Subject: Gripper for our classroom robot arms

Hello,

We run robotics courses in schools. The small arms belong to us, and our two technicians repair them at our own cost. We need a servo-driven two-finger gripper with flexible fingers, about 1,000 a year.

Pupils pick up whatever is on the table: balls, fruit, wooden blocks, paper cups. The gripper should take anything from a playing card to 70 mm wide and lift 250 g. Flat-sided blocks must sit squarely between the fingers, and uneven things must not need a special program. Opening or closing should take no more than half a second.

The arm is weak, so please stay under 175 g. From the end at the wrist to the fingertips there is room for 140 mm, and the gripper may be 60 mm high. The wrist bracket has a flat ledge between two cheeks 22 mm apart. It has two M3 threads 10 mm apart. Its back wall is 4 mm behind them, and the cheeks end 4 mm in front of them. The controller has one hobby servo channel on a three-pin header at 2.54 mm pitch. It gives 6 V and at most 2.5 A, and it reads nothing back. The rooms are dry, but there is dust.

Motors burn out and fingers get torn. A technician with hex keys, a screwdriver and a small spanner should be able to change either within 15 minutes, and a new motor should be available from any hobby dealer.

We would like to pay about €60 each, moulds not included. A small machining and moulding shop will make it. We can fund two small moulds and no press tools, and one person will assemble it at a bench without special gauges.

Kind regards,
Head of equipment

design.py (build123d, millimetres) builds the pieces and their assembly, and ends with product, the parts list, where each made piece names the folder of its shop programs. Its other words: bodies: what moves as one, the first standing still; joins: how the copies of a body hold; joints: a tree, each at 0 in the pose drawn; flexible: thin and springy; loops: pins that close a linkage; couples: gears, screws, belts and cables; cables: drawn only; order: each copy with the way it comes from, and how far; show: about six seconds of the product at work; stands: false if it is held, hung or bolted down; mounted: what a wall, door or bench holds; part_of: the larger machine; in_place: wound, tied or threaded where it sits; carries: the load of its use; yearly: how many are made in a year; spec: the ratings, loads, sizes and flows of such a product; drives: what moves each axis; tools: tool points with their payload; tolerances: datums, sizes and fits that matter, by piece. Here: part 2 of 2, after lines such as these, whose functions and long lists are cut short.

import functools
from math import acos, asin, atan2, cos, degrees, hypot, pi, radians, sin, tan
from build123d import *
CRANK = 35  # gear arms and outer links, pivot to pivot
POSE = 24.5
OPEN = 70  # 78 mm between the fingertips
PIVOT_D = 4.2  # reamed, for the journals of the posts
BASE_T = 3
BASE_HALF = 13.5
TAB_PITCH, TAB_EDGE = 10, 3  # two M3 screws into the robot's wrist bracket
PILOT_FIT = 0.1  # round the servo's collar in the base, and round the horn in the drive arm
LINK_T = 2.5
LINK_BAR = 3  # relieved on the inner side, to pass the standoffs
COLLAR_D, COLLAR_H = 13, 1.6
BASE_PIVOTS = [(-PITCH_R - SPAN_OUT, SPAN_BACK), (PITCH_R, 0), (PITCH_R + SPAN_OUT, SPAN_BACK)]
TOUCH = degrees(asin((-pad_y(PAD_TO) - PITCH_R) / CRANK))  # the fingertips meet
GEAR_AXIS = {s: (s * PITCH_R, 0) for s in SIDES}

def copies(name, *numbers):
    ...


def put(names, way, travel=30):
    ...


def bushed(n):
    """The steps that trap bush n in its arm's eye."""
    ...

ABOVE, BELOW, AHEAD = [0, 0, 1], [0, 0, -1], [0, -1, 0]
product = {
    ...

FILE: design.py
    # Journals and teeth are greased. Screws without a lock nut take medium thread lock. All are drawn to 0.4 N m; only Lock nut-7 is set.
    "order": [
        {"put": ["Base plate-1"]},
        put(copies("Base post", 1, 2), BELOW),  # pressed in up to their collars
        put(["Idler post-1"], ABOVE),
        put(["Idler screw-1"], BELOW),  # with thread lock in the post, which is held by its collar
        put(copies("Servo standoff", 1, 2, 3, 4), BELOW),
        put(copies("Standoff screw", 1, 2, 3, 4), ABOVE),
        {"group": "idler arm", "steps": [{"put": ["Idler gear arm-1"]}, *bushed(2)]},
        put(["@idler arm"], ABOVE),
        put(["Idler washer-1"], ABOVE),
        put(["Lock nut-7"], ABOVE),  # run down until the arm drags, and a tenth of a turn back
        put(copies("Wide spacer", 1, 2), ABOVE),
        *[{"group": f"link {n}", "steps": [{"put": [f"Link post-{n}"]}, put([f"Outer link-{2 * n - 1}"], ABOVE), put([f"Pivot washer-{n + 2}"], ABOVE)]} for n in (1, 2)],
        put(["@link 1"], ABOVE),
        put(["@link 2"], ABOVE),
        put(copies("Link screw", 1, 2), ABOVE),
        put(copies("Outer link", 2, 4), BELOW),
        put(copies("Pivot washer", 5, 6), BELOW),  # pushed on, they keep the lower links on their journals
        put(copies("Lock nut", 5, 6), BELOW),
        {"group": "servo", "steps": [{"put": ["Servo case-1", "Servo output-1"]}, put(copies("Servo eyelet", 1, 2, 3, 4), ABOVE)]},
        put(["@servo"], BELOW),  # its collar enters the pilot, which sets the gears' centres
        {"put": copies("Servo screw", 1, 2), "path": [[0, 0, -8], [-30, 0, 0]]},
        put(copies("Servo screw", 3, 4), BELOW),
        {"group": "drive arm", "steps": [{"put": ["Servo horn-1"]}, put(["Drive gear arm-1"], ABOVE), put(copies("Horn screw", 1, 2, 3, 4), ABOVE), *bushed(1)]},
        put(["@drive arm"], ABOVE),  # the servo stands at mid-travel, and the arms mirror each other
        put(["Horn screw-5"], ABOVE),
        put(copies("Guard post", 1, 2), ABOVE),
        put(["Gear guard-1"], ABOVE),
        put(copies("Guard screw", 1, 2), ABOVE),
        put(copies("Carrier plate", 1, 3), ABOVE),
        put([*copies("Arm screw", 1, 2), *copies("Carrier screw", 1, 2)], ABOVE),
        put(copies("Lock nut", 3, 4), BELOW),
        *[{"group": f"finger {n}", "steps": [{"put": [f"Finger-{n}"]}, {"put": [f"Grip sleeve-{n}"], "in_place": "poured"}, put(copies("Finger standoff", 2 * n - 1, 2 * n), ABOVE)]} for n in (1, 2)],  # the silicone goes in as a liquid, round the finger in its mould
        put(["@finger 1"], BELOW),
        put(copies("Finger screw", 1, 2), ABOVE),
        put(["@finger 2"], BELOW),
        put(copies("Finger screw", 3, 4), ABOVE),
        put(["Carrier plate-2"], BELOW),
        put(copies("Finger screw", 5, 6), BELOW),  # they draw the plate onto the standoffs
        put(["Carrier plate-4"], BELOW),
        put(copies("Finger screw", 7, 8), BELOW),
        put(copies("Lock nut", 1, 2), BELOW),  # tightened with the fingers pressed inward, so that the holes' play adds to the toe
        put(["Servo plug-1"], AHEAD),
        {"put": ["Cable tie-1"], "in_place": "tied"},
    ],
    "show": [
        {"move": {"grip": OPEN - POSE}, "seconds": 1.2},
        {"move": {"grip": TOUCH - POSE}, "seconds": 2},
        {"move": {"grip": OPEN - POSE}, "seconds": 1.8},
        {"move": {"grip": 0}, "seconds": 1},
    ],
    "tolerances": {  # before anodising
        "Base plate": {"general": "ISO 2768-mK", "datums": [[0, BASE_HALF, BASE_T], [*BASE_PIVOTS[0], BASE_T / 2], [*BASE_PIVOTS[2], BASE_T / 2]],
                       "features": [*[{"at": [*p, 2 * BASE_T / 3], "d": PIVOT_D, "size": "H7", "position": 0.05} for p in BASE_PIVOTS],
                                    {"at": [*GEAR_AXIS[-1], BASE_T / 2], "d": COLLAR_D + PILOT_FIT, "size": "H9", "position": 0.05}]},
        "Outer link": {"general": "ISO 2768-mK", "datums": [[CRANK / 2, LINK_BAR / 2, 0], [0, 0, LINK_T / 2]],
                       "features": [{"at": [x, 0, LINK_T / 2], "d": PIVOT_D, "size": "H8", "position": 0.05} for x in (0, CRANK)]},
    },
    "stands": False,
    "mounted": ["Base plate-1"],
    "part_of": "robot arm",
    "carries": [{"on": copies("Grip sleeve", 1, 2), "newtons": 2.5}],
    "spec": {
        "grams": 155,
        "volts": 6,
        "watts": 12,  # at stall
        "loads": [{"joint": "grip", "newton_metres": 1}],
        "mates": [["Base plate-1", f"holes {TAB_PITCH}"]],
    },
}
